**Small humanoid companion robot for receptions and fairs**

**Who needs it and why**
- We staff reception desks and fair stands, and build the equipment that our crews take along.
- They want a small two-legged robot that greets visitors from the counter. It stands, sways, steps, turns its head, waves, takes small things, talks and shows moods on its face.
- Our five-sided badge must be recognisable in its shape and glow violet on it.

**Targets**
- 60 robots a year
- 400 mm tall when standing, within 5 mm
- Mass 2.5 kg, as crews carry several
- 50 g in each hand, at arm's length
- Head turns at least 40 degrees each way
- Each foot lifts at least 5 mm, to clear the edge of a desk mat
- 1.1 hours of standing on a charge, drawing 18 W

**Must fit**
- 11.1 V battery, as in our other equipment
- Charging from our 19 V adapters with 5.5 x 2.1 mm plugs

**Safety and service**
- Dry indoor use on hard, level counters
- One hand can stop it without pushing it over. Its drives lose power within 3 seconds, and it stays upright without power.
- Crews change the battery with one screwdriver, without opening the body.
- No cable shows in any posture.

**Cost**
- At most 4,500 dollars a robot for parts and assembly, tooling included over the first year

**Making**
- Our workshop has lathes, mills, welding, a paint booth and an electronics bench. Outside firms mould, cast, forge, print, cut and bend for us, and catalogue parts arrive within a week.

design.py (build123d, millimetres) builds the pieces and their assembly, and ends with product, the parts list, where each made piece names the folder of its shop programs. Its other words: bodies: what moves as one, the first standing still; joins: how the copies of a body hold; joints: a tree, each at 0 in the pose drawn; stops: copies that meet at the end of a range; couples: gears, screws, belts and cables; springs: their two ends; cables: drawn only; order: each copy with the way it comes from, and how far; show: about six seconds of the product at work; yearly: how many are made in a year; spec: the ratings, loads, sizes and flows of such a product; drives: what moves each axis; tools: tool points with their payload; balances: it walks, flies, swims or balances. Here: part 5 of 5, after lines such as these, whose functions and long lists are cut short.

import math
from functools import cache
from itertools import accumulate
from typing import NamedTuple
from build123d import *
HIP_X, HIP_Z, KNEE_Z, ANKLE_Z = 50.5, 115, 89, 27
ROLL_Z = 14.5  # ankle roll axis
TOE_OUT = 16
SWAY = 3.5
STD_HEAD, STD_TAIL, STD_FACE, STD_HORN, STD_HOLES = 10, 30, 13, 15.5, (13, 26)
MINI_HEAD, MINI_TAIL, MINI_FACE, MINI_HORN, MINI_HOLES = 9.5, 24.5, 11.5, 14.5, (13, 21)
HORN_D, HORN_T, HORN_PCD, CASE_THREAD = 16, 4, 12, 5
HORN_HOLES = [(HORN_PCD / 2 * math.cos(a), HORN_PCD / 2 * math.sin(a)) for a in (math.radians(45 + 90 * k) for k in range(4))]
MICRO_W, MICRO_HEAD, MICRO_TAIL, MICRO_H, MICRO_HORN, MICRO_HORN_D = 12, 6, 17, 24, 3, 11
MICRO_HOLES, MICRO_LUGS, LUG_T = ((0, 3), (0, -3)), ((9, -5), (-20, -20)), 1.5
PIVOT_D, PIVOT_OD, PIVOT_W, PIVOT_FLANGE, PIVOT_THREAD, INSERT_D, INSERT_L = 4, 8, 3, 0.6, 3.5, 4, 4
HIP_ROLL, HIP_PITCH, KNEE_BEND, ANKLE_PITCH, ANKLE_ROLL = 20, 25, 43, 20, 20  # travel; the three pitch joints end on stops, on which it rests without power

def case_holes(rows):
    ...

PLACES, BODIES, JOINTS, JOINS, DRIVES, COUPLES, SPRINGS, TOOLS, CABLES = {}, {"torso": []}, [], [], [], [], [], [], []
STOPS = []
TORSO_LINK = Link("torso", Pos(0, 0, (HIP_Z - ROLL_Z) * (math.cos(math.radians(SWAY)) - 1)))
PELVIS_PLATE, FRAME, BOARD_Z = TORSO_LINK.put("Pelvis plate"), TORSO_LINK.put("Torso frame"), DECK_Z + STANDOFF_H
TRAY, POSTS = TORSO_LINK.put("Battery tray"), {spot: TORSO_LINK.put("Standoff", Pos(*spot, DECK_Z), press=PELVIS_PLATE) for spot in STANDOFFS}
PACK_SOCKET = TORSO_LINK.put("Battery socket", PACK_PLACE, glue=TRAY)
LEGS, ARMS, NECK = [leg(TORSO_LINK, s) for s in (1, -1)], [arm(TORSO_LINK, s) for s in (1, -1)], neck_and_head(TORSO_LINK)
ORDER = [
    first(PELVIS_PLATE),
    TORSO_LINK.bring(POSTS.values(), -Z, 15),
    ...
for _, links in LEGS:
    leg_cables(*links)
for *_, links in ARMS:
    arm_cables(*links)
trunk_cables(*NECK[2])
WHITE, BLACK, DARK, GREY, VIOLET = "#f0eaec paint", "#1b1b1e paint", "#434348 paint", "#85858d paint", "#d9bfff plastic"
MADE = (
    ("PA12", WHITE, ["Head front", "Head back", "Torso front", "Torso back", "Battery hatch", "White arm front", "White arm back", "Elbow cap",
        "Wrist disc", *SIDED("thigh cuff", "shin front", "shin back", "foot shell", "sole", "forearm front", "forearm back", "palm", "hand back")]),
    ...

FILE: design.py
def made(name, material, finish):
    """The nylon is black; where a limb's shell is open to view, only its outside is painted. The lights' chambers are white."""
    bare = any(part in name for part in ("forearm", "shin", "foot shell", "White arm"))
    inside = {"inside": "black plastic"} if bare else {"inside": WHITE} if name.endswith("rim") else {}
    return {"folder": name.lower().replace(" ", "_"), "material": material, "finish": finish, **inside}


def tapped(spots, a, b):
    return [{"male": False, "d": 2, "pitch": 0.4, "from": [x, y, a], "to": [x, y, b]} for x, y in spots]


def bus_servo(size, name, grams, face, horn, rows):
    case = [hole for s in (1, -1) for hole in tapped(case_holes(rows), s * face, s * (face - CASE_THREAD))]
    output = [hole for s in (1, -1) for hole in tapped(HORN_HOLES, s * horn, s * (horn - HORN_T))]
    return {f"{size} servo": {"bought": name, "finish": "black plastic", "grams": grams - 4, "threads": case},
        f"{size} horn": {"bought": name, "finish": "aluminium", "grams": 4, "threads": output}}


MICRO, SCREEN = "micro bus servo 23x12x24, 6 V, 1.1 A and 0.44 N m at stall, 12-bit encoder", "5-inch display 800x480, 5 V 1.5 W"
BOUGHT = {
    **bus_servo("Standard", "low-profile bus servo 40x20x26, 11.1 V, 50 rpm, 1.4 A and 2 N m at stall, 12-bit encoder", 55, STD_FACE, STD_HORN, STD_HOLES),
    **bus_servo("Mini", "mini bus servo 34x20x23, 11.1 V, 65 rpm, 0.8 A and 0.93 N m at stall, 12-bit encoder", 23, MINI_FACE, MINI_HORN, MINI_HOLES),
    "Micro servo": {"bought": MICRO, "finish": "black plastic", "grams": 17},
    "Micro horn": {"bought": MICRO, "finish": "aluminium", "grams": 1, "threads": tapped(MICRO_HOLES, MICRO_HORN, -1)},
    **{f"Turntable {part} ring": {"bought": "ball bearing 6704-2Z 20x27x4", "finish": "steel", "grams": grams} for part, grams in (("inner", 2.3), ("outer", 3.5))},
    **{f"Pivot {part} ring": {"bought": "flanged ball bearing MF84-2Z 4x8x3", "finish": "steel", "grams": grams} for part, grams in (("inner", 0.2), ("outer", 0.5))},
    "Pivot screw": {"bought": "low-head shoulder screw 4x3, M3", "finish": "steel", "grams": 0.9,
        "threads": [{"male": True, "d": 3, "pitch": 0.5, "from": [0, 0, -PIVOT_W], "to": [0, 0, -PIVOT_W - PIVOT_THREAD]}]},
    "Insert": {"bought": "INSERT M3x4"},
    "Standoff": {"bought": "STANDOFF M2.5x7"},
    **{f"Clinch nut {size}": {"bought": "CLINCH " + size} for size in ("M2.5", "M3")},
    "Tendon post": {"bought": "ISO2338 2.5x20"},
    "Blanking plug": {"bought": "ribbed blanking plug for a 4.8 mm hole, 3 long", "material": "silicone", "finish": "#f0eaec rubber", "grams": 0.06},
    "Grommet": {"bought": "cable grommet for a 14 mm hole in 2 mm sheet, bore 11", "material": "rubber", "finish": "black rubber", "grams": 0.6},
    "Cable tie": {"bought": "cable tie 71 x 1.8, 36 N, cut flush", "material": "PA6", "finish": "black plastic", "grams": 0.05},
    "Battery socket": {"bought": "connector XT60I-M with signal pin, 30 A, 60 A peak", "finish": "yellow plastic", "grams": 3.4},
    "Battery plug": {"bought": "connector XT60I-F with signal pin, 30 A, 60 A peak", "finish": "yellow plastic", "grams": 3.6},
    "Finger pin": {"bought": "solid hinge pin 2x10, knurled to 2.2 over its last 2 mm", "material": "stainless steel 303", "finish": "steel", "grams": 0.25},
    "Tendon spring": {"bought": "compression spring 0.45 x 4, 7 free, 2 N/mm", "material": "stainless spring steel 301", "finish": "steel", "flexible": True, "grams": 0.07},
    "Tendon ferrule": {"bought": "crimp stop 3.2 x 1.5 for 0.5 mm cord", "material": "brass", "finish": "brass", "grams": 0.1},
    "Fingertip cap": {"bought": "glossy end cap, 10.3 bore, 13.6 long, 50 Shore A", "material": "silicone", "finish": "#1b1b1e plastic", "grams": 0.6},
    "Step-down": {"bought": "in-line step-down regulator for a servo bus, 7 to 17 V in, 6 V 3 A out, with leads", "finish": "black plastic", "grams": 3},
    **{f"{side} finger spring": {"bought": f"torsion spring 0.3 x 3.3, 5 coils, {side.lower()}-hand",
        "material": "stainless spring steel 301", "finish": "steel", "flexible": True, "grams": 0.03} for side in ("Left", "Right")},
    "Battery": {"bought": "lithium-polymer pack 11.1 V 2200 mAh 25C with protection, balancer and thermistor", "finish": "blue plastic", "grams": 180},
    "Computer": {"bought": "single-board computer 85x56, 5 V 6 W, with heat sink", "finish": "green plastic", "grams": 52},
    "Display": {"bought": SCREEN, "finish": "black plastic", "grams": 85},
    **{f"Display {part}": {"bought": SCREEN, "finish": VIOLET, "grams": 0.1} for part in ("eye", "smile")},
    "Fan": {"bought": "fan 40x40x10, 5 V 0.6 W, 10 m3/h", "finish": "black plastic", "grams": 14},
    "Countersunk screw": {"bought": "ISO10642 M2x6"},
    "Camera": {"bought": "camera module 5 MP, 3.3 V", "finish": "black plastic", "grams": 3},
    "Microphone": {"bought": "digital microphone capsule 6x2.7, 3.3 V", "finish": "aluminium", "grams": 0.3},
    "Speaker": {"bought": "speaker 20 mm, 8 ohm 1 W", "finish": "black plastic", "grams": 4},
    "Edge sensor": {"bought": "infrared edge sensor with serial bus, 11.1 V 20 mA", "finish": "black plastic", "grams": 1.2},
    "Power switch": {"bought": "SWITCH rocker"},
    "Stop button": {"bought": "latching stop button 12 mm, normally closed, 24 V 1 A", "finish": "red plastic",
        "grams": 9, "threads": [{"male": True, "d": 12, "pitch": 1, "from": [0, 0, 0], "to": [0, 0, -9]}]},
    "Stop button nut": {"bought": "panel nut M12x1", "finish": "brass", "grams": 2.7, "threads": [{"male": False, "d": 12, "pitch": 1, "from": [0, 0, 3], "to": [0, 0, 0]}]},
    "Charging socket": {"bought": "JACK 5.5x2.1"},
    "Socket nut": {"bought": "ISO4035 M8x1"},
    # Machine screws come with a thread-locking patch.
    **{name: {"bought": ("ISO7045 " if "M" in name else "TAPPING ") + name.split()[1]} for name in PLACES if name.startswith("Screw")},
}


def lean(angle):
    """The body sways to its right over flat feet; the pitch joints make up for the turned-out legs."""
    pitch = round(angle * math.tan(math.radians(TOE_OUT)) * (HIP_Z - ROLL_Z) / (HIP_Z - ANKLE_Z), 1)
    return {f"{side} {joint}": s * turn for side, s in (("left", 1), ("right", -1))
        for joint, turn in (("hip roll", angle), ("ankle roll", -angle), ("hip pitch", pitch), ("ankle pitch", -pitch))}


# On the right foot: the hip rolls less than the ankle, so the trunk tilts and the left foot comes off the floor.
ONE_FOOT = {**lean(ANKLE_ROLL - SWAY - 1), "right hip roll": -9.5, "left hip roll": 8, "left ankle roll": -14, "left hip pitch": 14, "left knee": 26, "left ankle pitch": 12}


def crouch(knee):
    """The knees bend over flat feet."""
    return {f"{side} {joint}": angle for side in ("left", "right") for joint, angle in (("hip pitch", 0.65 * knee), ("knee", knee), ("ankle pitch", 0.35 * knee))}


product = {
    "name": "Pentagone companion robot",
    "yearly": 60,
    "pieces": {**{name: made(name, material, finish) for material, finish, names in MADE for name in names}, **BOUGHT},
    "bodies": BODIES,
    # "glue" is epoxy, but retaining compound at the heel bearings, and peelable transfer tape under the display, the step-downs,
    #   the pads and whatever covers a screw (ankle and shoulder caps, forearm insets, ear lights)
    "joins": JOINS,
    # A range is the joint's own travel. The controller keeps to these limits between joints
    #   Shoulder roll: 35 to 125 on the left and 35 to 145 on the right, for the torso's shell; a folded arm stays off head and torso.
    #   Neck: it looks up by 8 at any yaw; down by 8 facing forward, by 4 at 10 of yaw and by 1 at 45, since the head sits close on the torso.
    #   Ankle pitch: all 20 each way up to 10 of roll, 16 at 15 and 12 at 20. Hip pitch: all 25 up to 8 of roll, 15 at 15 and 5 at 20.
    #   Knee: 47 plus the hip's pitch (forward is plus), less its roll inward, at most, which keeps the calf off the pelvis.
    #   Arms: while a foot is lifted, the arm on that side stays down; held out level with a full hand, it would overload the other hip's roll drive.
    "joints": JOINTS,
    # A tendon fixes only the sum of its digit's two angles; the springs share that out evenly until the digit touches something
    "couples": COUPLES,
    "stops": STOPS,
    "springs": SPRINGS,
    "drives": DRIVES,
    "tools": TOOLS,
    # Rails. VBAT: the pack, 11.1 V (9.6 to 12.6), plugged in behind the hatch, with a 25 A blade fuse in a holder on the power board.
    #   A charge controller on that board fills it to 12.6 V at 1.5 A from a 19 V adapter in the rear socket, watches the pack's thermistor,
    #   and draws nothing under 16 V; the inlet has a self-resetting fuse, a diode and a surge clamp.
    #   VSERVO: VBAT behind two P-channel switches, 2 A walking and 23 A with every servo stalled.
    #   +6V: a step-down in each forearm, 3 A, for wrist, grip and palm light (2.3 A at stall).
    #   +5V: step-down on the power board, 3 A (2.2 used); by the link cable to the motion board, and on to computer, display and fan.
    #   +3V3: regulator on the motion board, 0.1 A. One lead ties the frame to ground.
    # Drives. Each servo holds its own driver and encoder, and all hang on one half-duplex bus that the motion board's buffer drives.
    #   Ten leads of 0.35 mm2 with 3 A plugs leave the power board, each behind a 3 A self-resetting fuse; their currents at stall:
    #   for each leg, hip roll (1.4 A); hip pitch and knee (2.8 A); ankle pitch, edge sensor and ankle roll (2.8 A);
    #   for each arm, shoulder roll, elbow and the step-down (3 A); both shoulder pitches (1.6 A); neck yaw and pitch (1.6 A).
    # Stopping. The stop button or the rocker tells the controller at once, which lowers the arms and crouches onto the stops of knees and ankles;
    #   two seconds later the power board cuts VSERVO by itself. The watchdog does the same before it cuts. There are no brakes:
    #   it rests on the stops only with the arms hanging, which keeps its weight behind the knees.
    # Inputs and outputs. Stop button and rocker: a twin lead each to the power board, both in one plug. Inertial sensor: on the motion board.
    #   Chest and ear lights: twin leads from the motion board's dimmer. Speaker: twin lead from its amplifier.
    #   Computer: a supply and a signal lead of four cores through the neck. Display and camera (a flat cable each, 16 wide),
    #   microphones (four cores each) and fan (twin lead) plug into it inside the head.
    # Free lengths between the plugs, slack included: hip pitch to knee 98, ankle pitch to edge sensor 77, shoulder roll to elbow 114.
    "cables": CABLES,
    "order": ORDER,
    "balances": True,
    "show": [
        {"light": True, "seconds": 0.2},
        {"move": {"right shoulder roll": 22, "right elbow": -12, "right wrist roll": -20, "neck yaw": -25, "neck pitch": -7}, "seconds": 0.7},
        {"move": {"right shoulder roll": 14, "right elbow": 18, "right wrist roll": 0, "neck yaw": 22, **lean(8)}, "seconds": 0.6},
        {"move": {"right shoulder roll": 45, "right elbow": -12, "neck yaw": 0, "neck pitch": 0, **ONE_FOOT}, "seconds": 0.9},
        {"move": {"right shoulder roll": 26, "left knee": 0, **lean(0)}, "seconds": 0.8},
        {"move": {"right shoulder pitch": -89, "right shoulder roll": 12, "right elbow": 28, "right wrist roll": -76, "left shoulder pitch": 108,
            "left shoulder roll": 9, "left wrist roll": -42, "left grip": -80, "neck pitch": 7, **crouch(34)}, "seconds": 1.2},
        {"move": {"right grip": 85, "left grip": 5, "left elbow": 29}, "seconds": 0.7},
        {"move": {drive["joint"]: 0 for drive in DRIVES}, "seconds": 1.2},
    ],
    "spec": {"grams": 2500, "size": [None, None, 400], "volts": 11.1, "watts": 18, "run_hours": 1.1},
}
